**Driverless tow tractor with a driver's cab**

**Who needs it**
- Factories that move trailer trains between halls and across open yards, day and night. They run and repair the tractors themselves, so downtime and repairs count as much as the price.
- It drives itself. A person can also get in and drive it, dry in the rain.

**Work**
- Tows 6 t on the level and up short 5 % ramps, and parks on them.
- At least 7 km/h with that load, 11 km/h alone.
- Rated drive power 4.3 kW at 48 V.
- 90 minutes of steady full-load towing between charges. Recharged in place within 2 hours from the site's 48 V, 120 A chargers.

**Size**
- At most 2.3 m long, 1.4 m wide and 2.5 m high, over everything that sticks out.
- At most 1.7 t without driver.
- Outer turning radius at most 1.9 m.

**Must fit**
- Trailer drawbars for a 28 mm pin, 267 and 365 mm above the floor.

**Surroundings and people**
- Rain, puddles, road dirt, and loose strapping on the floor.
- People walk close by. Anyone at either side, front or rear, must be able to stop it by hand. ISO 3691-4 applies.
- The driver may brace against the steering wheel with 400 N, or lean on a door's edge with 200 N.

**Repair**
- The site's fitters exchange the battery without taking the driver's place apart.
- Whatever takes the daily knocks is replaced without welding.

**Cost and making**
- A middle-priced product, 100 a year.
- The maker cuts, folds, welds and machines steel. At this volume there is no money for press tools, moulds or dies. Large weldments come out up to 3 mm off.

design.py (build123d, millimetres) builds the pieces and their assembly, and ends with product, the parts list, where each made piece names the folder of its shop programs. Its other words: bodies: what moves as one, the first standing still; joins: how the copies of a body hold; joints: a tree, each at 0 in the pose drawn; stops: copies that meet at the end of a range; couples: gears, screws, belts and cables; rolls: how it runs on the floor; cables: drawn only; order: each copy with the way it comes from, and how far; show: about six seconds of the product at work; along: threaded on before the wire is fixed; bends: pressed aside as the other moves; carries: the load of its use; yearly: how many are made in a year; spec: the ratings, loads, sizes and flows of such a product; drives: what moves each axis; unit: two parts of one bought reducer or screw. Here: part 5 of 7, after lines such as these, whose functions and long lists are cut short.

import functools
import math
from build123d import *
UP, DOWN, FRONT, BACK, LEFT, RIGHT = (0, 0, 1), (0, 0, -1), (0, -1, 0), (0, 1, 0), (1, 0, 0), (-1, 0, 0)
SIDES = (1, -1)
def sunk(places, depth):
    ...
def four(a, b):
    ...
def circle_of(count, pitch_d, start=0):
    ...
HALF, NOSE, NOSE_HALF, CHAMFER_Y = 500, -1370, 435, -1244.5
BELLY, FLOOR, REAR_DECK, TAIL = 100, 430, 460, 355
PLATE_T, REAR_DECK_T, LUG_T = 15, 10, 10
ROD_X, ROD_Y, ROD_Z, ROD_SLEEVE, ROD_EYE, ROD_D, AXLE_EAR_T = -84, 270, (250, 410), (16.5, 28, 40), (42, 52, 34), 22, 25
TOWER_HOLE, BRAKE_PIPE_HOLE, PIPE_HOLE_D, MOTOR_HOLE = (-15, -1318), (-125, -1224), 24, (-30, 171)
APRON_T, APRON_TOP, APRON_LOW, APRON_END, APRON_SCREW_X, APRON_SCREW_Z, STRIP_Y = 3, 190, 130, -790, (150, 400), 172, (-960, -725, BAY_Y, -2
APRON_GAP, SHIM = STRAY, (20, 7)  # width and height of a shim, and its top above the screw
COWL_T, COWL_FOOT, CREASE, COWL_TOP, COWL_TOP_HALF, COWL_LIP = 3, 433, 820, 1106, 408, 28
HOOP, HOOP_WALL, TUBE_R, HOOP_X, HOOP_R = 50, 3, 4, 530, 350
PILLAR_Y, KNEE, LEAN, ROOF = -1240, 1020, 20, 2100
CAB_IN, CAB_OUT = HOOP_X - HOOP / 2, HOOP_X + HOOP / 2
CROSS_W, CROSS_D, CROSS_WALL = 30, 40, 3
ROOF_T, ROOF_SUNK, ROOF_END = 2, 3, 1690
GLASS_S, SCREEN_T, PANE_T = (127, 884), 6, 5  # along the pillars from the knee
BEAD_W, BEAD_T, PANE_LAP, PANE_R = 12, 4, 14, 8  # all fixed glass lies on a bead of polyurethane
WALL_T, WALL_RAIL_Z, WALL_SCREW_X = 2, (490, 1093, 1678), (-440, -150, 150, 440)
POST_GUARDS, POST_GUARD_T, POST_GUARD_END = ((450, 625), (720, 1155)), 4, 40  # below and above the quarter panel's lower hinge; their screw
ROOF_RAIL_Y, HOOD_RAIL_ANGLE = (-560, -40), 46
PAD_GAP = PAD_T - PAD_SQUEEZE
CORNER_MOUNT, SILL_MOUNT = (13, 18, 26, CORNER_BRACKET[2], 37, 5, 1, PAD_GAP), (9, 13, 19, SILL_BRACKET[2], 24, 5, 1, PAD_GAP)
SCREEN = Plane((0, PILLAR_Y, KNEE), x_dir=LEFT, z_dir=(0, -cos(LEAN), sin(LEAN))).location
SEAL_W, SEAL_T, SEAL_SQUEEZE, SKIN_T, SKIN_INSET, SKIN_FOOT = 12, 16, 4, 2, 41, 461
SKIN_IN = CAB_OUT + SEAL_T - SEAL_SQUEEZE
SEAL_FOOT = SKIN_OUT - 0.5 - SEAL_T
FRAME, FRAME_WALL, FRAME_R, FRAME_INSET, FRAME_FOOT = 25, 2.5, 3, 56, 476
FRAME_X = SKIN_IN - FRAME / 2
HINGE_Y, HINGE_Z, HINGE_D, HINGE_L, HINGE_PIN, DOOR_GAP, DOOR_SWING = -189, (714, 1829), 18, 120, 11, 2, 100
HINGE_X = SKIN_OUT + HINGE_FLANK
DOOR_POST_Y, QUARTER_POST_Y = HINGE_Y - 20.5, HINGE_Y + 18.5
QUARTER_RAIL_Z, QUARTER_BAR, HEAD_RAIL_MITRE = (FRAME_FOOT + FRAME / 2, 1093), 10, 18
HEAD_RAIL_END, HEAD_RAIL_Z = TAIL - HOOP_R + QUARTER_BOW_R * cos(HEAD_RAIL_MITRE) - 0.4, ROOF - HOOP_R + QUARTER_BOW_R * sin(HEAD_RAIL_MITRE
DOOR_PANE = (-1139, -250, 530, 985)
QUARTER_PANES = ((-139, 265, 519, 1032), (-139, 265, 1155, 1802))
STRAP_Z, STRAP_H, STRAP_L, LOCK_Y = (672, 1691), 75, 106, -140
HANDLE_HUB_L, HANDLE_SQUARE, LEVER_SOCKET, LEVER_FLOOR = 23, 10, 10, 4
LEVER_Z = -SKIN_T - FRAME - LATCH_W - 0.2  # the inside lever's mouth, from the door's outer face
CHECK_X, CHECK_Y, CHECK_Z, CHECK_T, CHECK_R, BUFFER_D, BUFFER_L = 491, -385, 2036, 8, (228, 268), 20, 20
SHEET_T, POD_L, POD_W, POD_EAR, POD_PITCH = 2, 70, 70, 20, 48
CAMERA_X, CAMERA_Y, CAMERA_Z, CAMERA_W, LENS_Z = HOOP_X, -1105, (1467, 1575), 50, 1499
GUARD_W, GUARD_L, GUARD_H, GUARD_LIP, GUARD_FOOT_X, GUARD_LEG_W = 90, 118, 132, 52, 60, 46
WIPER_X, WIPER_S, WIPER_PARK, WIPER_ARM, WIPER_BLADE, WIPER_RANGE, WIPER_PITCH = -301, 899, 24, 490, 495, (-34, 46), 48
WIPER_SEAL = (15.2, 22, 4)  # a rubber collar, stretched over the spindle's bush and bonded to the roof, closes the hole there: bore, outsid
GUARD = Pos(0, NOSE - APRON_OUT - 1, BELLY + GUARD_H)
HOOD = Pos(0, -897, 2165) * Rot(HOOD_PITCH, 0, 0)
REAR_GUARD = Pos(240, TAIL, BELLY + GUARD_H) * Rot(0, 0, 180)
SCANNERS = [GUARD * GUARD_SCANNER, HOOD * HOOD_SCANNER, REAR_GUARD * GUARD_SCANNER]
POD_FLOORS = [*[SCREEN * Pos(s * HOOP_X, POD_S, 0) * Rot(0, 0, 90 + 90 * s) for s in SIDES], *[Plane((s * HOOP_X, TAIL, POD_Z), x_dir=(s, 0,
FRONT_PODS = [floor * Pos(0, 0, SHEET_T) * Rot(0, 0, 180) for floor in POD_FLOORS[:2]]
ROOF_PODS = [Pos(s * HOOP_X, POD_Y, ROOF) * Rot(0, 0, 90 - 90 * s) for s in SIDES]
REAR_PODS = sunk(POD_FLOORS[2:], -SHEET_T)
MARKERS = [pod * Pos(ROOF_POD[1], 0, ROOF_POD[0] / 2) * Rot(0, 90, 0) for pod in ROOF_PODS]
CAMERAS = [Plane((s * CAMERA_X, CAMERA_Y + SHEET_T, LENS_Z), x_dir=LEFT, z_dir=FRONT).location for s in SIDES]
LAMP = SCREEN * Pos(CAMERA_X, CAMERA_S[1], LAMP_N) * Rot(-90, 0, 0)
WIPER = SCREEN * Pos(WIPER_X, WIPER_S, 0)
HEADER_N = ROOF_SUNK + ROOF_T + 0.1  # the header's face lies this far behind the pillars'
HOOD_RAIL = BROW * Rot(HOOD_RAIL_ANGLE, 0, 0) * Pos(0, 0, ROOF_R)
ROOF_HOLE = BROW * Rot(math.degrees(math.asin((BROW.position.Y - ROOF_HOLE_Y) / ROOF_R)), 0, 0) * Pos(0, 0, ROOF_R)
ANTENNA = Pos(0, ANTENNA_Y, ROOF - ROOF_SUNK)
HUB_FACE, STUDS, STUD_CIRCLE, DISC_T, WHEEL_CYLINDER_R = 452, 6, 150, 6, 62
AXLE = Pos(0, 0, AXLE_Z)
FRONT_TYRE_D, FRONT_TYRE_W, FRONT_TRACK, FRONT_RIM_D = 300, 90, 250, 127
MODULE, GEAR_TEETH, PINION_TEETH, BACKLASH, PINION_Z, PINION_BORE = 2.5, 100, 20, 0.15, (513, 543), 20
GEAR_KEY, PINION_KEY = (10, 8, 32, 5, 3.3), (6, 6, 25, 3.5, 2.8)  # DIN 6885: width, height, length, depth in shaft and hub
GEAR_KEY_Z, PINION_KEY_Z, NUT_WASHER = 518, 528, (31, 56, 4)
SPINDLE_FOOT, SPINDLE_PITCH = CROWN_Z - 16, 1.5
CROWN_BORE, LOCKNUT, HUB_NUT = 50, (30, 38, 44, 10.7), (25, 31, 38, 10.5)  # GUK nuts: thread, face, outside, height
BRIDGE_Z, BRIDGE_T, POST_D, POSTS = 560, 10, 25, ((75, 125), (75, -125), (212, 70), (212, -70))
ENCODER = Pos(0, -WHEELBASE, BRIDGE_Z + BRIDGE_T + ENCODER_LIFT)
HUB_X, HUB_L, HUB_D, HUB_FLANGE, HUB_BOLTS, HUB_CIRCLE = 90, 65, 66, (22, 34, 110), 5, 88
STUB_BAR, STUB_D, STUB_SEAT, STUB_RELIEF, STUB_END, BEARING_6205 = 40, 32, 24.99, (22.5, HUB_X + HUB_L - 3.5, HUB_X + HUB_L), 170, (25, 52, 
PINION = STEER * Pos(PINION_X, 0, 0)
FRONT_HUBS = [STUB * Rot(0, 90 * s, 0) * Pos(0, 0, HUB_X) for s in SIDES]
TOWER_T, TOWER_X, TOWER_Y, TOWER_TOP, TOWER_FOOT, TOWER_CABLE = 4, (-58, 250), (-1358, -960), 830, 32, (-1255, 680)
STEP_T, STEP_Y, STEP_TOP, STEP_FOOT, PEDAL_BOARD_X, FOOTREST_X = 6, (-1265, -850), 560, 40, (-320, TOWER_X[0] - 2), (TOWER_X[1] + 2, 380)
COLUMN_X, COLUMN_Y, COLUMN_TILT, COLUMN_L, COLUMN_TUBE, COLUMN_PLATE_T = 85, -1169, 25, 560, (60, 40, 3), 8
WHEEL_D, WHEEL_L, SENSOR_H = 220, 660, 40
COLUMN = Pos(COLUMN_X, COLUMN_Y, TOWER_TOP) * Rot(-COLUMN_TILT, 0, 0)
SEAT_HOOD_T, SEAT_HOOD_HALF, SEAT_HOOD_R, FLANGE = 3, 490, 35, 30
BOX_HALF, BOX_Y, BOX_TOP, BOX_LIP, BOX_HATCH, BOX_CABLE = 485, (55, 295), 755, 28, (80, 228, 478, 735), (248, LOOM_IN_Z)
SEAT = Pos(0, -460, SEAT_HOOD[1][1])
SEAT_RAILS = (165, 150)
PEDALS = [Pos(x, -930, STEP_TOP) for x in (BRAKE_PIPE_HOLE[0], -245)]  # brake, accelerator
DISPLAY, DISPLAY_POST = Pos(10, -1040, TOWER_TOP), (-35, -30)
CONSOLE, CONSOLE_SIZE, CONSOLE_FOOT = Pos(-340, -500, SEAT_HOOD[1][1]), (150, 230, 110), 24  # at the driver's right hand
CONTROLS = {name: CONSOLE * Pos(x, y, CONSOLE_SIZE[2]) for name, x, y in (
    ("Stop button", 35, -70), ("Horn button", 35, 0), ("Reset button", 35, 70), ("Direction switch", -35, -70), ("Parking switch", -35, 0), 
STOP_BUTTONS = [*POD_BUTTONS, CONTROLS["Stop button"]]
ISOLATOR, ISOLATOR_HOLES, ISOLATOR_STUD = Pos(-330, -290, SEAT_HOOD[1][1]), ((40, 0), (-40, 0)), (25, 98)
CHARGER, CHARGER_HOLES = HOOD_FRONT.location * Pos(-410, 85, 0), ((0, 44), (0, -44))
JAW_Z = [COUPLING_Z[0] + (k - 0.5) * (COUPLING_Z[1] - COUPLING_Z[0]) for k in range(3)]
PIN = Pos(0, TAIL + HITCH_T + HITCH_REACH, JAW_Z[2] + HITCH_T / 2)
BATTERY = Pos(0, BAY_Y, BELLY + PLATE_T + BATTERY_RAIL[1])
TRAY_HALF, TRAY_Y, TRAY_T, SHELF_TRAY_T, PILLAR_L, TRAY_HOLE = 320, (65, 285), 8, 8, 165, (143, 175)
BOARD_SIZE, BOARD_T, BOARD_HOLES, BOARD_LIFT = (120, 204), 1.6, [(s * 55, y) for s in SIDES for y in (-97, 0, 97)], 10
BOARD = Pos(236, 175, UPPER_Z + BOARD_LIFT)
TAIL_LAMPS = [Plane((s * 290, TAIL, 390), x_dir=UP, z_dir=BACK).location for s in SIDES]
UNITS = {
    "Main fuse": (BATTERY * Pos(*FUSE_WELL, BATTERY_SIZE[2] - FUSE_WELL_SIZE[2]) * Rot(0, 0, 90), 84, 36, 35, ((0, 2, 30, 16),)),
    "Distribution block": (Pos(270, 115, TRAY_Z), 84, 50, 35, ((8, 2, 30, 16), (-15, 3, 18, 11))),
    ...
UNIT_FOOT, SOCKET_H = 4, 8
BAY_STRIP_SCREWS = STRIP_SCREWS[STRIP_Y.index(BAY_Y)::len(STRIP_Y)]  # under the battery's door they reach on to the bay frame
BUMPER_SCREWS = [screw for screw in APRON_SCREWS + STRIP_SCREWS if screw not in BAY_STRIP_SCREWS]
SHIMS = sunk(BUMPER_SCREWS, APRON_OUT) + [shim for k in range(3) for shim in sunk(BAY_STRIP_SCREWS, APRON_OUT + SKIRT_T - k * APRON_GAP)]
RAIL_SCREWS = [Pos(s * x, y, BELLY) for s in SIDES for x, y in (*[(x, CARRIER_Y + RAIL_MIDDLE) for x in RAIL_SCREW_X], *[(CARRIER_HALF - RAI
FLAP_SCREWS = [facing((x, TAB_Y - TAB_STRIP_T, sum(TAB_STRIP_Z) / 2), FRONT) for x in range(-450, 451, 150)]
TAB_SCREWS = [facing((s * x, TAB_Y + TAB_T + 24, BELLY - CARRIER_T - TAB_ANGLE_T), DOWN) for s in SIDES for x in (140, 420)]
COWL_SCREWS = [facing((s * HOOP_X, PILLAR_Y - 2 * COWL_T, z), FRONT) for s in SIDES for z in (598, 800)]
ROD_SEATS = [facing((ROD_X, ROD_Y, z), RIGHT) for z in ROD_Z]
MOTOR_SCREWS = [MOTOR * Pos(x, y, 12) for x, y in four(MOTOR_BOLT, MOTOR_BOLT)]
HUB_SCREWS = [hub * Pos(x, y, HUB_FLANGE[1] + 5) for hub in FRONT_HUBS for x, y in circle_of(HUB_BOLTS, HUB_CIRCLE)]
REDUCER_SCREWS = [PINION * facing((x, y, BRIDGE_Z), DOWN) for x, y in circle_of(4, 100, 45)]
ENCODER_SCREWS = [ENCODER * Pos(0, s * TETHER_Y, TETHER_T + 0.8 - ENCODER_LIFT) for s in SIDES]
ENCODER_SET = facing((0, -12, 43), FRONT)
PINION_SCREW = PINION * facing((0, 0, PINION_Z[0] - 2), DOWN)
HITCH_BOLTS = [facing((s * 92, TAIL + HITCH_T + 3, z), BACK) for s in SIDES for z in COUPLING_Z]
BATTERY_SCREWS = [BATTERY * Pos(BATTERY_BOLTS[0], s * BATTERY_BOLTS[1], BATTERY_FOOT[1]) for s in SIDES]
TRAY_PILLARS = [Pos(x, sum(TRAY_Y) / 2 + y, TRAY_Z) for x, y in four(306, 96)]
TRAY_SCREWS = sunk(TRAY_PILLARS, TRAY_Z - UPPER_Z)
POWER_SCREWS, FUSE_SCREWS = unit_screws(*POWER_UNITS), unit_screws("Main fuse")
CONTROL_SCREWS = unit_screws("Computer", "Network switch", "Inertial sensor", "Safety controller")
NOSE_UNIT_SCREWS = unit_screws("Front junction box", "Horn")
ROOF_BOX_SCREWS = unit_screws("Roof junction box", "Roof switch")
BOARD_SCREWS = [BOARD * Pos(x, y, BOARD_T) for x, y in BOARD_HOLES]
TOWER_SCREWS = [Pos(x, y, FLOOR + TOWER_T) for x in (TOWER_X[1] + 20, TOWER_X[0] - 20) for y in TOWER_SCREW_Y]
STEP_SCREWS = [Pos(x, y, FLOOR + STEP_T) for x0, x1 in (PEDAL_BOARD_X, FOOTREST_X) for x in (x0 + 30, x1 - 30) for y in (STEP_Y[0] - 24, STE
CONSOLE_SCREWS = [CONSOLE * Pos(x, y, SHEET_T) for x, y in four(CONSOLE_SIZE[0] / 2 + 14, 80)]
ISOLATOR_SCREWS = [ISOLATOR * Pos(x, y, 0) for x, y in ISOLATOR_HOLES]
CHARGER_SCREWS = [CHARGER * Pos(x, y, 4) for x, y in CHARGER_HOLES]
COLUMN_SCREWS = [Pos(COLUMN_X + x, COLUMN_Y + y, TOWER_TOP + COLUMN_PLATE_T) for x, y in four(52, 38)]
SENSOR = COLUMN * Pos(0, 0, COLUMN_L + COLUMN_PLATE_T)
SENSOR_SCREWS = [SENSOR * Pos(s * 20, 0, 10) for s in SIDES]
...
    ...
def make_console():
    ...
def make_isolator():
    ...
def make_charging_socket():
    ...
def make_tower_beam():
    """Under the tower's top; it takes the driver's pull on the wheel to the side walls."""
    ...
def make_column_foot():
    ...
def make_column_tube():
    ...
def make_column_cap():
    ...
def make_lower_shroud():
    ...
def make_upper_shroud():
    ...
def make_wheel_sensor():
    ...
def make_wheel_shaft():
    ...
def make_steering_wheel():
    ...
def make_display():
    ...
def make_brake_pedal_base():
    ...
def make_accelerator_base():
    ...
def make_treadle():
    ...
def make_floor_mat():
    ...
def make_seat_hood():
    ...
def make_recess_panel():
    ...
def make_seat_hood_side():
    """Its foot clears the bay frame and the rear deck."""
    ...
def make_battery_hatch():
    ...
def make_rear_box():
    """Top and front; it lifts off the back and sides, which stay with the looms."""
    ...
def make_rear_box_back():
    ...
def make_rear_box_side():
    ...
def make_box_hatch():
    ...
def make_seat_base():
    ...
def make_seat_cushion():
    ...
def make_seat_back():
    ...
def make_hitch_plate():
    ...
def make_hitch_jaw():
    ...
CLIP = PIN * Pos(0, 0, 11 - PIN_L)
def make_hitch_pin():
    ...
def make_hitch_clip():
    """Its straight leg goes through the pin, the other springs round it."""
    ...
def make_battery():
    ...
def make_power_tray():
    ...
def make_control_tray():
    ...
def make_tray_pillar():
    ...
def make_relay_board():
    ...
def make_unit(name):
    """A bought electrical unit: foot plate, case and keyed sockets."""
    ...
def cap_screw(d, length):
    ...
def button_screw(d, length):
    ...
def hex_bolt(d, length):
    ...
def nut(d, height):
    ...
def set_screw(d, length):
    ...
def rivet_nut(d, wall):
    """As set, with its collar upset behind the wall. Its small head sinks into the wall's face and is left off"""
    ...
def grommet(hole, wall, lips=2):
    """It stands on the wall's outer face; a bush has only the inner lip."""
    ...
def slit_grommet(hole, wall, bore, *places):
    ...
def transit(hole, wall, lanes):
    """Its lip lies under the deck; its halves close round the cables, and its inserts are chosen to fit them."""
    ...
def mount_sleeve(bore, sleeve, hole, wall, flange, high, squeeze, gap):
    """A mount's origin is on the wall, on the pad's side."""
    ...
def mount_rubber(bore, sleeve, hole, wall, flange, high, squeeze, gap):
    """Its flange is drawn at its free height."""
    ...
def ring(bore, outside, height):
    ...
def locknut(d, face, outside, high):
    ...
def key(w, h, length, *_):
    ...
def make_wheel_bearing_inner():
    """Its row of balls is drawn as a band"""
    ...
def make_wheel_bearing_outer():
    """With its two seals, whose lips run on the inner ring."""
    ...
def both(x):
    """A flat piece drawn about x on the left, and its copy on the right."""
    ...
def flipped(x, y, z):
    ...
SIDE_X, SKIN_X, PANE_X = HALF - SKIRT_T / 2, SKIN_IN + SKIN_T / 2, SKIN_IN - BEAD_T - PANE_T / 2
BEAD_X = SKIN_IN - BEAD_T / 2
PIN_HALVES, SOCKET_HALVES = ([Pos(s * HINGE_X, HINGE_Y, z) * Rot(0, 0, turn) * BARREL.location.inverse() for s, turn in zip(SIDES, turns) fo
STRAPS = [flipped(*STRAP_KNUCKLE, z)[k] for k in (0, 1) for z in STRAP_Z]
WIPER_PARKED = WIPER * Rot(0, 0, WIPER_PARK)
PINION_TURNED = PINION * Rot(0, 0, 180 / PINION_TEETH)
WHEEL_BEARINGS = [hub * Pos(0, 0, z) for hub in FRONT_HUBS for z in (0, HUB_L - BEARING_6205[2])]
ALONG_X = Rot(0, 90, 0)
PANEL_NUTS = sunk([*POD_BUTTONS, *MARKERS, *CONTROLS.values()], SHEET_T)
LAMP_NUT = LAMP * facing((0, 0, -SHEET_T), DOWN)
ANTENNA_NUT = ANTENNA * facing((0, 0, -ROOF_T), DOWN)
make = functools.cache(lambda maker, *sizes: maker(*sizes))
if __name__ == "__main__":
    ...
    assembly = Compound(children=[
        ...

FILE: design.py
        PINION * Pos(0, 0, BRIDGE_Z + BRIDGE_T) * make_gearmotor_case(),  # Gearmotor case-1
        PINION_TURNED * make_gearmotor_shaft(),  # Gearmotor shaft-1
        *[p * cap_screw(6, 20) for p in REDUCER_SCREWS],  # Gearmotor screw
        PINION_TURNED * Pos(PINION_BORE / 2 - PINION_KEY[3], 0, PINION_KEY_Z) * ALONG_X * key(*PINION_KEY),  # Pinion key-1
        PINION_TURNED * make_steering_pinion(),  # Steering pinion-1
        PINION_SCREW * Pos(0, 0, -2) * ring(6.4, 30, 2),  # Pinion washer-1
        PINION_SCREW * cap_screw(6, 16),  # Pinion screw-1
        ENCODER * make_encoder_body(),  # Encoder body-1
        ENCODER * make_encoder_tether(),  # Encoder tether-1
        *[p * ring(4.3, 9, 0.8) for p in sunk(ENCODER_SCREWS, 0.8)],  # Encoder washer
        ENCODER * make_encoder_hub(),  # Encoder hub-1
        *[p * cap_screw(4, 10) for p in ENCODER_SCREWS],  # Encoder screw
        ENCODER * ENCODER_SET * Pos(0, 0, -2.01) * set_screw(4, 4),  # Encoder set screw-1
        *[p * make(make_front_hub) for p in FRONT_HUBS],  # Front hub
        *[p * make(make_wheel_bearing_inner) for p in WHEEL_BEARINGS],  # Wheel bearing inner ring
        *[p * make(make_wheel_bearing_outer) for p in WHEEL_BEARINGS],  # Wheel bearing outer ring
        *[p * Pos(0, 0, BEARING_6205[2]) * make(make_hub_spacer) for p in FRONT_HUBS],  # Hub spacer
        *[p * locknut(*HUB_NUT) for p in sunk(FRONT_HUBS, -HUB_L)],  # Hub nut
        *[p * make(make_front_rim) for p in sunk(FRONT_HUBS, HUB_X - FRONT_TRACK / 2)],  # Front rim
        *[p * make(make_front_tyre) for p in sunk(FRONT_HUBS, HUB_X - FRONT_TRACK / 2)],  # Front tyre
        *[p * cap_screw(8, 16) for p in HUB_SCREWS],  # Rim screw
        *[p * make(make_hub_cap) for p in sunk(FRONT_HUBS, -HUB_L)],  # Hub cap

        Location() * make_hitch_plate(),  # Hitch plate-1
        *[Pos(0, PIN.position.Y, z) * make(make_hitch_jaw) for z in JAW_Z],  # Hitch jaw
        PIN * make_hitch_pin(),  # Hitch pin-1
        CLIP * make_hitch_clip(),  # Hitch clip-1
        *[p * ring(17, 30, 3) for p in sunk(HITCH_BOLTS, 3)],  # Hitch washer
        *[p * hex_bolt(16, 55) for p in HITCH_BOLTS],  # Hitch bolt
        BATTERY * make_battery(),  # Battery-1
        *[p * cap_screw(10, 25) for p in BATTERY_SCREWS],  # Battery screw
        Location() * make_power_tray(),  # Power tray-1
        Location() * make_control_tray(),  # Control tray-1
        *[p * make(make_tray_pillar) for p in TRAY_PILLARS],  # Tray pillar
        *[p * button_screw(8, 16) for p in TRAY_SCREWS],  # Tray screw
        UNITS["Main fuse"][0] * make_unit("Main fuse"),  # Main fuse-1
        *[p * cap_screw(5, 12) for p in FUSE_SCREWS],  # Fuse screw
        UNITS["Distribution block"][0] * make_unit("Distribution block"),  # Distribution block-1
        UNITS["Contactor"][0] * make_unit("Contactor"),  # Contactor-1
        UNITS["Inverter"][0] * make_unit("Inverter"),  # Inverter-1
        UNITS["Converter"][0] * make_unit("Converter"),  # Converter-1
        UNITS["Steering drive"][0] * make_unit("Steering drive"),  # Steering drive-1
        UNITS["Computer"][0] * make_unit("Computer"),  # Computer-1
        UNITS["Network switch"][0] * make_unit("Network switch"),  # Network switch-1
        UNITS["Inertial sensor"][0] * make_unit("Inertial sensor"),  # Inertial sensor-1
        UNITS["Safety controller"][0] * make_unit("Safety controller"),  # Safety controller-1
        UNITS["Front junction box"][0] * make_unit("Front junction box"),  # Front junction box-1
        UNITS["Horn"][0] * make_unit("Horn"),  # Horn-1
        UNITS["Roof junction box"][0] * make_unit("Roof junction box"),  # Roof junction box-1
        UNITS["Roof switch"][0] * make_unit("Roof switch"),  # Roof switch-1
        *[p * cap_screw(5, 10) for p in POWER_SCREWS],  # Power unit screw
        *[p * cap_screw(5, 12) for p in CONTROL_SCREWS],  # Control unit screw
        *[p * cap_screw(5, 10) for p in NOSE_UNIT_SCREWS],  # Nose unit screw
        *[p * cap_screw(5, 16) for p in ROOF_BOX_SCREWS],  # Roof box screw
        BOARD * make_relay_board(),  # Relay board-1
        *[p * ring(3.2, 6, BOARD_LIFT) for p in sunk(BOARD_SCREWS, BOARD_T + BOARD_LIFT)],  # Board spacer
        *[p * cap_screw(3, 16) for p in BOARD_SCREWS],  # Board screw

        Location() * make_tower(),  # Steering tower-1
        Location() * make_tower_side(),  # Tower side-1
        Location() * make_tower_beam(),  # Tower beam-1
        *[p * button_screw(8, 16) for p in TOWER_SCREWS],  # Tower screw
        Pos(COLUMN_X, COLUMN_Y, TOWER_TOP) * make_column_foot(),  # Column foot-1
        COLUMN * make_column_tube(),  # Column tube-1
        COLUMN * Pos(0, 0, COLUMN_L) * make_column_cap(),  # Column cap-1
        *[p * button_screw(8, 25) for p in COLUMN_SCREWS],  # Column screw
        COLUMN * make_lower_shroud(),  # Lower shroud-1
        COLUMN * make_upper_shroud(),  # Upper shroud-1
        *[p * cap_screw(5, 16) for p in SHROUD_SCREWS],  # Shroud screw
        SENSOR * make_wheel_sensor(),  # Wheel sensor-1
        SENSOR * make_wheel_shaft(),  # Wheel shaft-1
        *[p * cap_screw(5, 16) for p in SENSOR_SCREWS],  # Sensor screw
        SENSOR * make_steering_wheel(),  # Steering wheel-1
        HAND_WHEEL_SCREW * Pos(0, 0, -2) * ring(8.4, 24, 2),  # Wheel washer-1
        HAND_WHEEL_SCREW * cap_screw(8, 16),  # Wheel screw-1
        DISPLAY * make_display(),  # Display-1
        *[p * button_screw(5, 16) for p in DISPLAY_SCREWS],  # Display screw
        Location() * make_pedal_board(),  # Pedal board-1
        Location() * make_footrest(),  # Footrest-1
        *[p * button_screw(8, 20) for p in STEP_SCREWS],  # Step screw
        CONSOLE * make_console(),  # Console-1
        *[p * button_screw(5, 12) for p in CONSOLE_SCREWS],  # Console screw
        CONTROLS["Key switch"] * make_key_switch(),  # Key switch-1
        CONTROLS["Direction switch"] * make(make_selector),  # Direction switch-1
        CONTROLS["Parking switch"] * make(make_selector),  # Parking switch-1
        CONTROLS["Horn button"] * make(make_push_button),  # Horn button-1
        CONTROLS["Reset button"] * make(make_push_button),  # Reset button-1
        ISOLATOR * make_isolator(),  # Isolator-1
        *[p * button_screw(6, 12) for p in ISOLATOR_SCREWS],  # Isolator screw
        CHARGER * make_charging_socket(),  # Charging socket-1
        *[p * button_screw(5, 16) for p in CHARGER_SCREWS],  # Charging socket screw
        PEDALS[0] * make_brake_pedal_base(),  # Brake pedal base-1
        PEDALS[0] * make(make_treadle),  # Brake treadle-1
        PEDALS[1] * make_accelerator_base(),  # Accelerator base-1
        PEDALS[1] * make(make_treadle),  # Accelerator treadle-1
        *[p * button_screw(6, 12) for p in PEDAL_SCREWS],  # Pedal screw
        Location() * make_floor_mat(),  # Floor mat-1
        Location() * make_seat_hood(),  # Seat hood-1
        Location() * make_recess_panel(),  # Recess panel-1
        *[p * make(make_seat_hood_side) for p in both(SEAT_HOOD_HALF - SEAT_HOOD_T / 2)],  # Seat hood side
        *[p * make(make_battery_hatch) for p in both(SEAT_HOOD_HALF + SHEET_T / 2)],  # Battery hatch
        *[p * button_screw(5, 12) for p in HATCH_SCREWS],  # Hatch screw
        *[p * button_screw(6, 12) for p in SEAT_HOOD_SCREWS],  # Seat hood screw
        SEAT * make_seat_base(),  # Seat base-1
        SEAT * make_seat_cushion(),  # Seat cushion-1
        SEAT * make_seat_back(),  # Seat back-1
        *[p * button_screw(8, 16) for p in SEAT_SCREWS],  # Seat screw
        Location() * make_rear_box(),  # Rear box-1
        Location() * make_rear_box_back(),  # Rear box back-1
        *[p * make(make_rear_box_side) for p in both(BOX_HALF - SEAT_HOOD_T / 2)],  # Rear box side
        *[p * make(make_box_hatch) for p in both(BOX_HALF + SHEET_T / 2)],  # Box hatch
        *[p * button_screw(5, 12) for p in BOX_HATCH_SCREWS],  # Box hatch screw
        *[p * button_screw(6, 10) for p in BOX_SCREWS],  # Box screw
        *[p * button_screw(5, 12) for p in LID_SCREWS],  # Lid screw

        *[p * make(make_corner_pad) for p in CORNER_MOUNTS],  # Corner pad
        *[p * make(make_sill_pad) for p in SILL_MOUNTS],  # Sill pad
        *[p * mount_sleeve(*CORNER_MOUNT) for p in CORNER_MOUNTS],  # Corner sleeve
        *[p * mount_rubber(*CORNER_MOUNT) for p in CORNER_MOUNTS],  # Corner bush
        *[p * mount_sleeve(*SILL_MOUNT) for p in SILL_MOUNTS],  # Sill sleeve
        *[p * mount_rubber(*SILL_MOUNT) for p in SILL_MOUNTS],  # Sill bush
        *[p * ring(8.4, 24, 2) for p in sunk(SILL_SCREWS, 2)],  # Sill washer
        *[p * make(make_cab_foot) for p in sunk(CORNER_MOUNTS, -PAD_GAP)],  # Cab foot
        *[p * ring(13, 37, 3) for p in sunk(CAB_BOLTS, 3)],  # Cab washer
        *[p * hex_bolt(12, 30) for p in CAB_BOLTS],  # Cab bolt
        *[p * button_screw(8, 30) for p in SILL_SCREWS],  # Sill screw
        *[p * make(make_hoop) for p in both(HOOP_X)],  # Hoop
        *[p * make(make_pillar_plug) for p in PILLAR_PLUGS],  # Pillar plug
        *[p * make(make_pod_strap) for p in both(CAB_OUT + SHEET_T / 2)],  # Pod strap
        *[p * make(make_sill) for p in both(HOOP_X)],  # Sill
        SCREEN * Pos(0, GLASS_S[0] - CROSS_W / 2, 0) * make_screen_rail(),  # Screen rail-1
        SCREEN * Pos(0, WIPER_S, -HEADER_N) * make_header(),  # Header-1
        HOOD_RAIL * Pos(0, 0, -ROOF_T - 0.2) * make_hood_rail(),  # Hood rail-1
        *[Pos(0, y, ROOF - ROOF_SUNK - ROOF_T) * make(make_roof_rail) for y in ROOF_RAIL_Y],  # Roof rail
        *[Pos(0, WALL_Y, z) * Rot(-90, 0, 0) * make(make_wall_rail) for z in WALL_RAIL_Z],  # Wall rail
        Location() * make_roof(),  # Roof-1
        Location() * make_screen_frame(),  # Screen frame-1
        Location() * make_screen_bead(),  # Screen bead-1
        Location() * make_windscreen(),  # Windscreen-1
        Location() * make_screen_trim(),  # Screen trim-1
        *[p * button_screw(5, 12) for p in TRIM_SCREWS],  # Trim screw
        Location() * make_rear_wall(),  # Rear wall-1
        *[p * button_screw(6, 16) for p in WALL_SCREWS],  # Wall screw
        Location() * make_rear_pane(),  # Rear pane-1
        Location() * make_rear_bead(),  # Rear bead-1
        *[p * make(make_lock_lug) for p in both(SKIN_IN - FRAME - LUG_T / 2)],  # Lock lug
        *[p * make(make_door_seal) for p in both(SEAL_FOOT + SEAL_T / 2)],  # Door seal
        *[p * make(make_post_seal) for p in both(SKIN_IN - 11)],  # Post seal

        *[p * make(make_door_skin) for p in both(SKIN_X)],  # Door skin
        *[p * make(make_door_bow) for p in both(FRAME_X)],  # Door bow
        *[Pos(s * FRAME_X, y, FRAME_FOOT) * make(make_side_post) for y in (DOOR_POST_Y, QUARTER_POST_Y) for s in SIDES],  # Side post
        *[p * make(make_door_foot_rail) for p in both(FRAME_X)],  # Door foot rail
        *[p * make(make_check_arm) for p in flipped(HINGE_X, HINGE_Y, CHECK_Z)],  # Check arm
        *[Pos(s * CHECK_X, CHECK_Y, ROOF - HOOP) * Rot(0, 0, 90 - 90 * s) * make(make_check_lug) for s in SIDES],  # Check lug
        *[p * ring(10.5, BUFFER_D, BUFFER_L) for p in sunk(CHECK_SCREWS, BUFFER_L)],  # Check buffer
        *[p * cap_screw(10, 30) for p in CHECK_SCREWS],  # Check screw
        *[p * make(make_door_pane) for p in both(PANE_X)],  # Door pane
        *[p * make(pane_bead, DOOR_PANE) for p in both(BEAD_X)],  # Door bead

        Location() * make_left_window_frame(),  # Left window frame-1
        Location() * make_right_window_frame(),  # Right window frame-1
        *[p * make(make_fixed_light) for p in both(FIXED_LIGHT_X)],  # Fixed light
        *[p * make(make_sliding_light) for p in both(SLIDING_LIGHT_X)],  # Sliding light
        *[p * make(make_handle_base) for p in HANDLES],  # Handle base
        *[p * make(make_handle_lever) for p in HANDLES],  # Handle lever
        *[p * button_screw(5, 10) for p in HANDLE_SCREWS],  # Handle screw
        *[p * make(make_inside_lever) for p in HANDLES],  # Inside lever
        *[p * button_screw(6, 12) for p in LEVER_SCREWS],  # Lever screw
        *[p * make(make_latch_case) for p in LATCHES],  # Latch case
        *[p * make(make_latch_claw) for p in LATCHES],  # Latch claw
        *[p * button_screw(6, 16) for p in LATCH_SCREWS],  # Latch screw
        *[p * make(make_striker) for p in LATCHES],  # Striker
        *[p * button_screw(6, 20) for p in STRIKER_SCREWS],  # Striker screw
        *[p * make(make_door_switch) for p in DOOR_SWITCHES],  # Door switch
        *[p * button_screw(4, 12) for p in SWITCH_SCREWS],  # Switch screw
        *[p * make(make_hinge_pin_half) for p in PIN_HALVES],  # Hinge pin half
        *[p * make(make_hinge_ring) for p in PIN_HALVES],  # Hinge ring
        *[p * make(make_hinge_socket_half) for p in SOCKET_HALVES],  # Hinge socket half
        *[p * make(make_quarter_skin) for p in both(SKIN_X)],  # Quarter skin
        *[Pos(0, 0, QUARTER_RAIL_Z[0]) * p * make(make_quarter_foot_rail) for p in both(FRAME_X)],  # Quarter foot rail
        *[Pos(0, 0, QUARTER_RAIL_Z[1]) * p * make(make_quarter_rail) for p in both(FRAME_X)],  # Quarter rail
        *[Pos(0, 0, HEAD_RAIL_Z) * p * make(make_quarter_head_rail) for p in both(FRAME_X)],  # Quarter head rail
        *[p * make(make_quarter_bow) for p in both(FRAME_X)],  # Quarter bow
        *[p * make(make_quarter_lug) for p in flipped(HOOP_X, LOCK_Y, ROOF - (HOOP + FRAME_INSET) / 2)],  # Quarter lug
        *[p * make(make_lower_quarter_pane) for p in both(PANE_X)],  # Lower quarter pane
        *[p * make(make_upper_quarter_pane) for p in both(PANE_X)],  # Upper quarter pane
        *[p * make(pane_bead, QUARTER_PANES[0]) for p in both(BEAD_X)],  # Lower quarter bead
        *[p * make(pane_bead, QUARTER_PANES[1]) for p in both(BEAD_X)],  # Upper quarter bead
        *[p * make(make_strap_leaf) for p in STRAPS],  # Strap leaf
        *[p * make(make_strap_base) for p in STRAPS],  # Strap base
        *[p * button_screw(6, 16) for p in STRAP_SCREWS],  # Strap screw
        *[p * make(post_guard, *POST_GUARDS[0]) for p in flipped(HOOP_X, TAIL, sum(POST_GUARDS[0]) / 2)],  # Lower post guard
        *[p * make(post_guard, *POST_GUARDS[1]) for p in flipped(HOOP_X, TAIL, sum(POST_GUARDS[1]) / 2)],  # Upper post guard
        *[p * button_screw(6, 16) for p in POST_SCREWS],  # Post screw
        *[p * button_screw(8, 40) for p in LOCK_SCREWS],  # Lock screw
        *[p * button_screw(6, 20) for p in LUG_SCREWS],  # Lug screw

        Location() * make_cowl(),  # Cowl-1
        *[p * make(make_cowl_facet) for p in [plane.offset(s * COWL_T / 2).location for plane, s in zip(FACETS, SIDES)]],  # Cowl facet
        *[p * make(make_cowl_wing) for p in (Pos(), Pos(0, 2 * PILLAR_Y - COWL_T, 0) * Rot(0, 0, 180))],  # Cowl wing
        *[p * make(make_wing_strip) for p in both(HOOP_X)],  # Wing strip
        *[p * make(make_wing_cap) for p in both((COWL_TOP_HALF + 1 + CAB_OUT) / 2)],  # Wing cap
        Location() * make_cowl_seal(),  # Cowl seal-1
        *[p * button_screw(6, 20) for p in COWL_SCREWS],  # Cowl screw
        Location() * make_bumper_carrier(),  # Bumper carrier-1
        Location() * make_bumper_rail(),  # Bumper rail-1
        Location() * make_contact_edge(),  # Contact edge-1
        Location() * make_apron(),  # Apron-1
        *[p * make(make_apron_strip) for p in both(HALF + APRON_GAP + APRON_T / 2)],  # Apron strip
        *[p * make(make_shim) for p in SHIMS],  # Apron shim
        *[p * button_screw(6, 16) for p in BUMPER_SCREWS],  # Apron screw
        *[p * button_screw(6, 25) for p in BAY_STRIP_SCREWS],  # Bay strip screw
        *[p * button_screw(5, 16) for p in RAIL_SCREWS],  # Rail screw
        Location() * make_bumper_tab(),  # Bumper tab-1
        Location() * make_tab_angle(),  # Tab angle-1
        Location() * make_tab_strip(),  # Tab strip-1
        *[p * button_screw(5, 16) for p in FLAP_SCREWS],  # Flap screw
        *[p * button_screw(6, 10) for p in TAB_SCREWS],  # Tab screw
        GUARD * make_scanner_guard(),  # Scanner guard-1
        *[GUARD * Pos(0, -GUARD_LEG_W / 2, 0) * Rot(0, 0, 90 - 90 * s) * make(make_guard_leg) for s in SIDES],  # Guard leg
        *[p * button_screw(5, 8) for p in GUARD_SCREWS],  # Guard screw
        HOOD * make_scanner_hood(),  # Scanner hood-1
        *[HOOD * p * make(make_hood_cheek) for p in both((GUARD_W + SHEET_T) / 2)],  # Hood cheek
        HOOD * make_hood_bracket(),  # Hood bracket-1
        *[p * button_screw(6, 20) for p in HOOD_SCREWS],  # Hood screw
        REAR_GUARD * make_rear_scanner_bracket(),  # Rear scanner bracket-1
        *[p * button_screw(6, 12) for p in REAR_GUARD_SCREWS],  # Rear bracket screw
        *[p * make(make_scanner) for p in SCANNERS],  # Scanner
        *[p * make(make_scanner_optics) for p in SCANNERS],  # Scanner optics
        *[p * button_screw(4, 8) for p in SCANNER_SCREWS],  # Scanner screw
        Location() * make_lidar_shelf(),  # Lidar shelf-1
        LIDAR * make_lidar(),  # Lidar-1
        LIDAR * make_lidar_dome(),  # Lidar dome-1
        *[p * button_screw(4, 12) for p in LIDAR_SCREWS],  # Lidar screw
        ANTENNA * make_antenna(),  # Antenna-1
        ANTENNA_NUT * nut(16, 8),  # Antenna nut-1
        *[p * make(make_front_pod) for p in FRONT_PODS],  # Front pod
        *[p * make(make_roof_pod) for p in ROOF_PODS],  # Roof pod
        *[p * make(make_rear_pod) for p in REAR_PODS],  # Rear pod
        *[p * make(make_pod_floor) for p in POD_FLOORS],  # Pod floor
        *[p * make(make_pod_seal) for p in sunk(POD_FLOORS, -SHEET_T)],  # Pod seal
        *[p * button_screw(5, 16) for p in POD_SCREWS],  # Pod screw
        *[p * make(make_button_body) for p in STOP_BUTTONS],  # Stop button body
        *[p * make(make_stop_head) for p in STOP_BUTTONS],  # Stop button head
        *[p * Rot(0, 0, 90) * make(make_contact_block) for p in STOP_BUTTONS],  # Stop button contacts
        *[p * make(make_marker_lamp) for p in MARKERS],  # Marker lamp
        *[p * make(make_button_nut) for p in PANEL_NUTS],  # Panel nut
        *[SCREEN * Pos(s * CAMERA_X, 0, 0) * make(make_camera_bracket) for s in SIDES],  # Camera bracket
        *[p * button_screw(5, 12) for p in BRACKET_SCREWS],  # Bracket screw
        *[p * make(make_camera) for p in CAMERAS],  # Camera
        *[p * button_screw(3, 6) for p in CAMERA_SCREWS],  # Camera screw
        LAMP * make_work_lamp(),  # Work lamp-1
        LAMP_NUT * nut(10, 8.4),  # Lamp nut-1
        *[p * make(make_tail_lamp) for p in TAIL_LAMPS],  # Tail lamp
        *[p * button_screw(5, 12) for p in TAIL_LAMP_SCREWS],  # Tail lamp screw
        NOSE_WAY * slit_grommet(*NOSE_GROMMET),  # Nose grommet-1
        *[p * slit_grommet(*SMALL_GROMMET) for p in (SEAT_WAY, SHELF_WAY, HOOD * HOOD_WAY)],  # Small grommet
        PEDAL_WAY * grommet(*PEDAL_GROMMET),  # Pedal grommet-1
        ROOF_HOLE * slit_grommet(*ROOF_GROMMET),  # Roof grommet-1
        *[p * slit_grommet(*POD_GROMMET) for p in POD_WAYS + SWITCH_WAYS],  # Pod grommet
        CAMERA_WAYS[0] * slit_grommet(*LAMP_GROMMET),  # Lamp grommet-1
        CAMERA_WAYS[1] * slit_grommet(*CAMERA_GROMMET),  # Camera grommet-1
        *[p * grommet(*LOOM_GROMMET) for p in [*BOX_WAYS, *HOOP_WAYS, CONSOLE]],  # Loom grommet
        DISPLAY_WAY * grommet(*TOWER_BUSH, lips=1),  # Tower bush-1
        COLUMN_WAY * grommet(*COLUMN_BUSH, lips=1),  # Column bush-1
        FLOOR_WAY * transit(*FLOOR_TRANSIT),  # Floor transit-1
        PIPE_WAY * transit(*PIPE_TRANSIT),  # Pipe transit-1
        Pos(*BRAKE_PIPE_HOLE, STEP_TOP) * transit(*PEDAL_TRANSIT),  # Pedal transit-1
        MOTOR_WAY * transit(*MOTOR_TRANSIT),  # Motor transit-1
        TRAY_WAY * grommet(*TRAY_BUSH, lips=1),  # Tray bush-1
        *[p * transit(*POWER_TRANSIT) for p in POWER_WAYS],  # Power transit
        HOOD_DECK_WAY * transit(*HOOD_TRANSIT),  # Hood transit-1
        BOX_DECK_WAY * transit(*BOX_TRANSIT),  # Box transit-1
        *[p * rivet_nut(*RIVET_NUTS["Rivet nut M4"][:2]) for _, p in RIVET_NUTS["Rivet nut M4"][2]],  # Rivet nut M4
        *[p * rivet_nut(*RIVET_NUTS["Rivet nut M5"][:2]) for _, p in RIVET_NUTS["Rivet nut M5"][2]],  # Rivet nut M5
        *[p * rivet_nut(*RIVET_NUTS["Long rivet nut M5"][:2]) for _, p in RIVET_NUTS["Long rivet nut M5"][2]],  # Long rivet nut M5
        *[p * rivet_nut(*RIVET_NUTS["Rivet nut M6"][:2]) for _, p in RIVET_NUTS["Rivet nut M6"][2]],  # Rivet nut M6
        *[p * rivet_nut(*RIVET_NUTS["Short rivet nut M6"][:2]) for _, p in RIVET_NUTS["Short rivet nut M6"][2]],  # Short rivet nut M6
        *[p * rivet_nut(*RIVET_NUTS["Long rivet nut M8"][:2]) for _, p in RIVET_NUTS["Long rivet nut M8"][2]],  # Long rivet nut M8
        REAR_GUARD * TAIL_WAY * grommet(*SCANNER_BUSH, lips=1),  # Scanner bush-1
        WIPER * make_wiper_motor(),  # Wiper motor-1
        WIPER * Pos(0, 0, -ROOF_SUNK) * ring(*WIPER_SEAL),  # Wiper seal-1
        WIPER_SCREW * button_screw(6, 16),  # Wiper motor screw-1
        WIPER_BOLT * button_screw(6, 55),  # Wiper motor bolt-1
        WIPER_NUT * nut(6, 5.2),  # Wiper motor nut-1
        WIPER_PARKED * make_wiper_spindle(),  # Wiper spindle-1
        WIPER_PARKED * make_wiper_arm(),  # Wiper arm-1
        WIPER_PARKED * Pos(0, -WIPER_ARM, 0) * make_wiper_blade(),  # Wiper blade-1
        WIPER * Pos(0, 0, 40) * ring(5.3, 15, 1.2),  # Wiper washer-1
        WIPER * Pos(0, 0, 41.2) * cap_screw(5, 12),  # Wiper arm screw-1
    ])


# ---------------------------------------------------------------- the product
GREY, TEAL, BLACK = "#4b4b4e paint", "#35dfdb paint", "black paint"
S235, S355 = "mild steel S235", "structural steel S355"


def made(finish, material, *names):
    return {name: {"folder": name.lower().replace(" ", "_"), "material": material, "finish": finish} for name in names}


def bought(name, finish, material, grams, *threads):
    return {"bought": name, "finish": finish, "material": material, "grams": grams, **({"threads": list(threads)} if threads else {})}


def standard(name, *names, finish="zinc steel"):
    return {each: {"bought": name, "finish": finish} for each in names}


def xyz(place, *point):
    return [round(v, 3) for v in (place * Pos(*point) if point else place).position]


def way_of(place, way=UP):
    return [round(v, 6) for v in (place * Pos(way)).position - place.position]


def thread(place, d, depth, male=False, pitch=None):
    """From the place into the piece; a stud's depth is negative."""
    return {"male": male, "d": d, "pitch": pitch or PITCH[d], "from": xyz(place), "to": xyz(place, 0, 0, -depth)}


def copies(name, count):
    return [f"{name}-{k + 1}" for k in range(count)]


def numbered(k, *names):
    return [f"{name}-{k}" for name in names]


def put(names, way=None, travel=100):
    return {"put": [names] if isinstance(names, str) else names, **({"from": list(way), "travel": travel} if way else {})}


def each(name, places, travel=30, only=None):
    """One step for each direction in which these copies go in."""
    ways = {}
    for k, place in enumerate(places):
        if only is None or k in only:
            ways.setdefault(tuple(way_of(place)), []).append(f"{name}-{k + 1}")
    return [put(names, way, travel) for way, names in ways.items()]


def riveted(*hosts):
    """Sets the rivet nuts of the pieces whose names begin so."""
    return [step for name, (_, _, nuts) in RIVET_NUTS.items() for step in each(name, [p for _, p in nuts], 20, [k for k, (host, _) in enumerate(nuts) if host.startswith(hosts)])]


def sides(name, travel=100):
    return [put(f"{name}-1", LEFT, travel), put(f"{name}-2", RIGHT, travel)]


def poured(name):
    return {"put": [name], "in_place": "poured"}


def group(name, way, travel, *steps):
    return [{"group": name, "steps": list(steps)}, put("@" + name, way, travel)]


def joined(how, a, *others):
    return [[a, b, how] for b in others]


def hinge(name, on, at, axis, **more):
    return {"name": name, "type": "hinge", "on": on, "moves": name, "at": list(at), "axis": list(axis), **more}


def slide(name, on, at, axis, travel, **more):
    return {**hinge(name, on, at, axis, range=list(travel), **more), "type": "slide"}


AXLE_UNIT = "drive axle for 1,200 kg and 1,100 N m with 20:1 two-stage gearbox, differential and hydraulic drum brakes"
MOTOR_UNIT = "AC traction motor 48 V 4.3 kW, 20 N m at 2,050 rpm, 60 N m peak, with spring-applied brake 24 V 50 W 60 N m and twin encoder"
SERVO_UNIT = "servo motor 48 V 400 W with encoder and planetary gearbox 40:1"
ENCODER_UNIT = "absolute hollow-shaft safety encoder 24 V with two independent channels, bore 12, with set-screw hub and spring tether"
SENSOR_UNIT = "steer-by-wire wheel sensor 24 V with two independent channels, bearings and friction brake"
WIPER_UNIT = "wiper worm gear motor 24 V 50 W with park switch, 80 degree sweep"
HANDLE_UNIT = "locking lever door handle with return spring and 10 mm square"
LATCH_UNIT = "two-stage rotary slam latch for a 10 mm striker, released by a 10 mm square"
ROD_UNIT = "axle torque link 15 kN, 160 between its eyes, with rubber bushes and sleeves for M16"
WHEEL_BEARING_UNIT = "deep groove ball bearing 6205-2RS, 25 x 52 x 15, sealed on both sides and greased for life"
BEAD = f"polyurethane glazing adhesive, bead {BEAD_W} x {BEAD_T} on spacer buttons"
WINDOW_UNIT = "sliding cab window with toughened glass"
STOP_UNIT = "emergency stop button 22 mm, 40 mm head, twist release, IP67, 2 NC potted with their lead"
HINGE_UNIT = "weld-on bullet hinge 18 x 120, 130 kg a pair"
SCANNER_UNIT, LIDAR_UNIT = "safety laser scanner 24 V 5 W, with a fixed lead and M12 plug", "3D lidar 7 W, powered over Ethernet, with a fixed lead and M12 plug"
BRAKE_PEDAL_UNIT = "brake pedal with return spring, switch and tandem master cylinder"
SEAT_UNIT = "vinyl driver's seat on slide rails with seat switch"
NORMAL = way_of(SCREEN)
PANEL_THREAD = thread(Pos(0, 0, -0.5), 22, 12.5, True, 1.5)
STUD_THREADS = [thread(Pos(x, y, HUB_FACE), 12, -24, True) for x, y in circle_of(STUDS, STUD_CIRCLE)]
STEEL, ALLOY, PLASTIC = "steel C45", "aluminium 6061-T6", "PA6-GF30"

PIECES = {
    **made(GREY, S235, "Belly plate", "Front bulkhead", "Rear bulkhead", "Front deck", "Rear deck", "Nose skirt", "Rear plate", "Front side", "Bay side", "Rear side", "Mudguard",
           "Frame rail", "Axle seat", "Access lug", "Battery rail", "Corner bracket", "Sill bracket", "Access plate", "Ballast plate", "Bridge post", "Stop post",
           "Bay frame", "Arch wall", "Rod bracket", "Battery ledge", "Ballast ledge", "Pedal board", "Footrest", "Console", "Wing strip", "Wing cap", "Pod strap", "Tab strip",
           "Steering tower", "Tower side", "Tower beam", "Column foot", "Column tube", "Column cap", "Seat hood", "Recess panel", "Seat hood side", "Battery hatch", "Rear box", "Rear box back", "Rear box side", "Box hatch",
           "Cab foot", "Hoop", "Sill", "Screen rail", "Header", "Hood rail", "Roof rail", "Wall rail", "Roof", "Screen frame", "Screen trim", "Rear wall", "Lock lug", "Check lug",
           "Cowl", "Cowl facet", "Cowl wing", "Bumper carrier", "Bumper rail", "Apron", "Apron strip", "Tab angle", "Scanner guard", "Guard leg", "Scanner hood", "Hood cheek", "Hood bracket",
           "Rear scanner bracket", "Lidar shelf", "Front pod", "Roof pod", "Rear pod", "Pod floor", "Camera bracket",
           "Lower post guard", "Upper post guard"),
    **made(TEAL, S235, "Door skin", "Door bow", "Side post", "Door foot rail", "Quarter skin", "Quarter foot rail", "Quarter rail", "Quarter head rail", "Quarter bow", "Quarter lug"),
    **made(GREY, S355, "Head tube"),
    **made(TEAL, S355, "Check arm"),
    **made(BLACK, S355, "Spindle", "Fork crown", "Fork cheek", "Stub axle", "Hitch plate", "Hitch jaw"),
    **made("zinc steel", S235, "Bridge plate"),
    **made("blackened steel", STEEL, "Front hub", "Hub spacer"),
    **made("blackened steel", "alloy steel 42CrMo4", "Steering gear", "Hitch pin"),
    **made("blackened steel", "case-hardening steel 16MnCr5", "Steering pinion"),
    **made("aluminium", "aluminium 5052-H32", "Power tray", "Control tray"),
    **made("black rubber", "rubber NR", "Axle block", "Corner pad", "Sill pad", "Floor mat"),
    **made("#48484a rubber", "rubber EPDM", "Bumper tab"),
    **made("black rubber", "foam", "Pod seal"),
    **made("#3a3a3c plastic", "ASA", "Lower shroud", "Upper shroud"),
    **made("green plastic", "FR4", "Relay board"),
    "Axle case": bought(AXLE_UNIT, BLACK, "ductile iron", 34800, *[thread(AXLE.inverse() * p, 10, 16) for p in sunk(MOTOR_SCREWS, 12)], thread(AXLE.inverse() * ROD_SEATS[0], 16, AXLE_EAR_T)),
    "Torque rod": bought(ROD_UNIT, BLACK, STEEL, 720),
    "Rod bush": bought(ROD_UNIT, "black rubber", "rubber NR", 30),
    "Rod sleeve": bought(ROD_UNIT, "zinc steel", STEEL, 126),
    "Input shaft": bought(AXLE_UNIT, "bright steel", STEEL, 420),
    "Countershaft": bought(AXLE_UNIT, "bright steel", STEEL, 2900),
    "Differential": bought(AXLE_UNIT, "bright steel", STEEL, 8000),
    "Gear shaft bearing": bought(AXLE_UNIT, "ground steel", STEEL, 110),
    "Differential bearing": bought(AXLE_UNIT, "ground steel", STEEL, 240),
    "Half shaft bearing": bought(AXLE_UNIT, "ground steel", STEEL, 350),
    "Left half shaft": bought(AXLE_UNIT, "#2c2c2e paint", STEEL, 8000, *STUD_THREADS),
    "Right half shaft": bought(AXLE_UNIT, "#2c2c2e paint", STEEL, 6000, *STUD_THREADS),
    "Brake drum": bought(AXLE_UNIT, BLACK, "cast iron", 2900),
    "Brake shoes": bought(AXLE_UNIT, "zinc steel", STEEL, 1400),
    "Motor stator": bought(MOTOR_UNIT, "aluminium", ALLOY, 23000),
    "Motor rotor": bought(MOTOR_UNIT, "bright steel", STEEL, 10000),
    "Brake magnet": bought(MOTOR_UNIT, "blackened steel", STEEL, 6200),
    "Brake disc": bought(MOTOR_UNIT, "bright steel", STEEL, 600),
    "Motor encoder": bought(MOTOR_UNIT, "black plastic", PLASTIC, 150),
    "Rear rim": bought("wheel 4.00-8 six-ply on steel rim, 900 kg", "#202022 paint", S235, 4500),
    "Rear tyre": bought("wheel 4.00-8 six-ply on steel rim, 900 kg", "black rubber", "rubber NR", 5500),
    "Front rim": bought("wheel 3.50-5 six-ply on steel rim, 450 kg", "#202022 paint", S235, 2000),
    "Front tyre": bought("wheel 3.50-5 six-ply on steel rim, 450 kg", "black rubber", "rubber NR", 2800),
    "Lower cup": bought("taper roller bearing 30210, 50 x 90 x 21.75", "ground steel", "bearing steel 100Cr6", 178),
    "Lower cone": bought("taper roller bearing 30210, 50 x 90 x 21.75", "ground steel", "bearing steel 100Cr6", 362),
    "Upper cup": bought("taper roller bearing 30208, 40 x 80 x 19.75", "ground steel", "bearing steel 100Cr6", 140),
    "Upper cone": bought("taper roller bearing 30208, 40 x 80 x 19.75", "ground steel", "bearing steel 100Cr6", 280),
    "Wheel bearing inner ring": bought(WHEEL_BEARING_UNIT, "ground steel", "bearing steel 100Cr6", 70),
    "Wheel bearing outer ring": bought(WHEEL_BEARING_UNIT, "ground steel", "bearing steel 100Cr6", 58),
    "Hub cap": bought(f"push-on rubber grease cap for a {HUB_D} mm hub, NBR", "black rubber", "rubber NBR", 42),
    "Lower seal": bought("rotary shaft seal 70 x 100 x 10, type A, nbr", "black rubber", "rubber", 85),
    "Upper seal": bought("rotary shaft seal 60 x 80 x 8, type A, nbr", "black rubber", "rubber", 39),
    "Gear key": bought("parallel key DIN6885 A 10 x 8 x 32, steel C45", "bright steel", STEEL, 19),
    "Pinion key": bought("parallel key DIN6885 A 6 x 6 x 25, steel C45", "bright steel", STEEL, 7),
    "Locknut": bought("self-locking bearing locknut GUK M30 x 1.5, with nylon insert", "zinc steel", STEEL, 55, thread(Pos(0, 0, LOCKNUT[3]), 30, LOCKNUT[3], pitch=SPINDLE_PITCH)),
    "Hub nut": bought("self-locking bearing locknut GUK M25 x 1.5, with nylon insert", "zinc steel", STEEL, 40, thread(Pos(0, 0, HUB_NUT[3]), 25, HUB_NUT[3], pitch=SPINDLE_PITCH)),
    "Gearmotor case": bought(SERVO_UNIT, BLACK, ALLOY, 4800, *[thread(Pos(x, y, 0), 6, -14) for x, y in circle_of(4, 100, 45)]),
    "Gearmotor shaft": bought(SERVO_UNIT, "bright steel", STEEL, 420, thread(Pos(0, 0, PINION_Z[0] + 0.5), 6, -19.5)),
    "Encoder body": bought(ENCODER_UNIT, "aluminium", ALLOY, 220),
    "Encoder tether": {**bought(ENCODER_UNIT, "bright steel", "stainless spring steel 301", 9), "flexible": True},
    "Encoder hub": bought(ENCODER_UNIT, "bright steel", STEEL, 60, thread(ENCODER_SET, 4, 6)),
    "Battery": bought("lithium iron phosphate battery 48 V 202 Ah, IP65, on plastic skids, with management board, protection, thermistors, a fused and switched charging input and a well for the main fuse",
                      "#2b2d30 paint", S235, 180000, *[thread(BATTERY.inverse() * p, 5, 10) for p in sunk(FUSE_SCREWS, UNIT_FOOT)]),
    "Tray pillar": bought("hexagon standoff M8 x 165, male and female", "zinc steel", STEEL, 190, thread(Pos(), 8, 14, True), thread(Pos(0, 0, PILLAR_L), 8, 16)),
    "Main fuse": bought("fuse 355 A 80 V in its sealed holder", "black plastic", PLASTIC, 180),
    "Distribution block": bought("covered distribution block 48 V 400 A with a minus bar and two fused outputs, 40 A and 20 A", "black plastic", PLASTIC, 260),
    "Contactor": bought("main contactor 48 V 400 A with precharge resistor and mirror contact, coil 24 V", "black plastic", PLASTIC, 650),
    "Inverter": bought("AC motor controller 48 V 350 A with CAN, safe torque off and drivers for contactor and brake", "aluminium", ALLOY, 3200),
    "Converter": bought("DC/DC converter 48 V to 24 V 20 A", "aluminium", ALLOY, 1000),
    "Steering drive": bought("servo drive 48 V 30 A with CAN and safe torque off", BLACK, ALLOY, 600),
    "Computer": bought("fanless navigation computer 24 V 40 W with radio and 24 V outputs", BLACK, ALLOY, 2200),
    "Network switch": bought("Ethernet switch 4 W, 3 ports, powered over Ethernet", "blue paint", ALLOY, 300),
    "Inertial sensor": bought("inertial sensor 24 V 1 W", "aluminium", ALLOY, 70),
    "Safety controller": bought("two-channel safety controller 24 V 6 W with speed and steering monitor and relay feedback", "yellow plastic", PLASTIC, 500),
    "Front junction box": bought("junction box, 11 keyed M12 sockets, two rows", "black plastic", PLASTIC, 280),
    "Roof junction box": bought("junction box, 12 keyed M12 sockets, two rows, 12 A on the power sockets", "black plastic", PLASTIC, 380),
    "Roof switch": bought("Ethernet switch 24 V 15 W, 4 M12 ports with power over Ethernet", "blue paint", ALLOY, 450),

    "Isolator": bought("battery isolator 48 V 400 A, 1,000 A peak, with mushroom knob", "red plastic", PLASTIC, 600, *[thread(Pos(x, y, -SEAT_HOOD_T), 6, 14) for x, y in ISOLATOR_HOLES]),
    "Charging socket": bought("panel charging socket 48 V 120 A with plug-present contact and cap", "black plastic", PLASTIC, 250),
    "Brake union": bought("two-circuit brake pipe union M10 x 1", "brass", "brass", 240),
    "Horn": bought("horn 24 V 20 W", "black plastic", PLASTIC, 200),
    "Board spacer": bought("nylon spacer sleeve M3 x 10", "white plastic", "PA6", 0.3),
    "Check buffer": bought("steel spacer sleeve 20 x 10.5 x 20", "zinc steel", S235, 36),
    "Wheel sensor": bought(SENSOR_UNIT, BLACK, ALLOY, 420),
    "Wheel shaft": bought(SENSOR_UNIT, "bright steel", STEEL, 90, thread(Pos(0, 0, SENSOR_H + 23.5), 8, 19.5)),
    "Steering wheel": bought("steering wheel 220, polyurethane on a steel core", "black plastic", PLASTIC, 750),
    "Display": bought("7 inch touch display 24 V 6 W on a stand", "black plastic", PLASTIC, 900),
    "Key switch": bought("panel key switch 22 mm: off, manual, automatic", "black plastic", "PA6", 55, PANEL_THREAD),
    "Reset button": bought("panel push button 22 mm, 1 NO", "blue plastic", "PA6", 35, PANEL_THREAD),
    "Horn button": bought("panel push button 22 mm, 1 NO", "black plastic", "PA6", 35, PANEL_THREAD),
    "Direction switch": bought("panel selector switch 22 mm: forward, neutral, reverse", "black plastic", "PA6", 45, PANEL_THREAD),
    "Parking switch": bought("panel selector switch 22 mm: parked, released", "black plastic", "PA6", 45, PANEL_THREAD),
    "Brake pedal base": bought(BRAKE_PEDAL_UNIT, BLACK, ALLOY, 1300),
    "Brake treadle": bought(BRAKE_PEDAL_UNIT, BLACK, STEEL, 550),
    "Accelerator base": bought("accelerator pedal 5 V with return spring", BLACK, ALLOY, 600),
    "Accelerator treadle": bought("accelerator pedal 5 V with return spring", BLACK, STEEL, 550),
    "Seat base": bought(SEAT_UNIT, BLACK, S235, 6500, *[thread(Pos(x, y, 0), 8, -18) for x, y in four(*SEAT_RAILS)]),
    "Seat cushion": bought(SEAT_UNIT, "#2e2e30 plastic", "PVC", 2000),
    "Seat back": bought(SEAT_UNIT, "#2e2e30 plastic", "PVC", 3000),
    "Windscreen": bought("laminated glass 6 mm, 998 x 745", "clear", "glass", 11150),
    "Door pane": bought("toughened glass 5 mm, 917 x 483", "clear", "glass", 5550),
    "Lower quarter pane": bought("toughened glass 5 mm, 432 x 541", "clear", "glass", 2900),
    "Upper quarter pane": bought("toughened glass 5 mm, 432 x 675", "clear", "glass", 3650),
    "Rear pane": bought("toughened glass 5 mm, 908 x 539", "clear", "glass", 6100),
    **{name: bought(f"{BEAD}, {metres} m", "black rubber", "rubber", grams) for name, metres, grams in (
        ("Screen bead", 3.5, 450), ("Door bead", 2.7, 160), ("Lower quarter bead", 1.9, 110), ("Upper quarter bead", 2.2, 125), ("Rear bead", 2.8, 165))},
    "Left window frame": bought(WINDOW_UNIT, "#303032 paint", ALLOY, 1500),
    "Right window frame": bought(WINDOW_UNIT, "#303032 paint", ALLOY, 1500),
    "Fixed light": bought(WINDOW_UNIT, "clear", "glass", 2500),
    "Sliding light": bought(WINDOW_UNIT, "clear", "glass", 2200),
    "Door seal": bought("hollow door seal 12 x 16, EPDM", "black rubber", "rubber EPDM", 520),
    "Post seal": bought("hollow door seal 14 x 18, EPDM", "black rubber", "rubber EPDM", 190),
    "Cowl seal": bought("sponge seal strip 18 x 6, EPDM foam", "black rubber", "foam", 25),
    "Pillar plug": bought("rubber blanking plug for a 16 mm hole, EPDM", "black rubber", "rubber EPDM", 3),
    "Contact edge": bought("safety contact edge 30 x 30, EPDM", "#48484a rubber", "rubber EPDM", 2000),
    "Handle base": bought(HANDLE_UNIT, "black plastic", PLASTIC, 110, *[thread(Pos(x, y, 0), 5, -12) for x, y in HANDLE_HOLES]),
    "Handle lever": bought(HANDLE_UNIT, "black plastic", "zinc", 190, thread(Pos(0, 0, LEVER_Z - LEVER_SOCKET), 6, -18)),
    "Inside lever": bought("inside door lever for a 10 mm square", "black plastic", "zinc", 125),
    "Latch case": bought(LATCH_UNIT, "zinc steel", S235, 380),
    "Latch claw": bought(LATCH_UNIT, "zinc steel", STEEL, 20),
    "Striker": bought("door striker with a 10 mm pin on a slotted plate", "zinc steel", STEEL, 90),
    "Door switch": bought("inductive safety switch 24 V, two channels, 8 mm range, IP67, with a fixed lead and M12 plug", "yellow plastic", PLASTIC, 60),
    "Apron shim": bought("slotted body shim 20 x 20 x 3 for M6", "zinc steel", S235, 7),
    "Hinge pin half": bought(HINGE_UNIT, GREY, S235, 145),
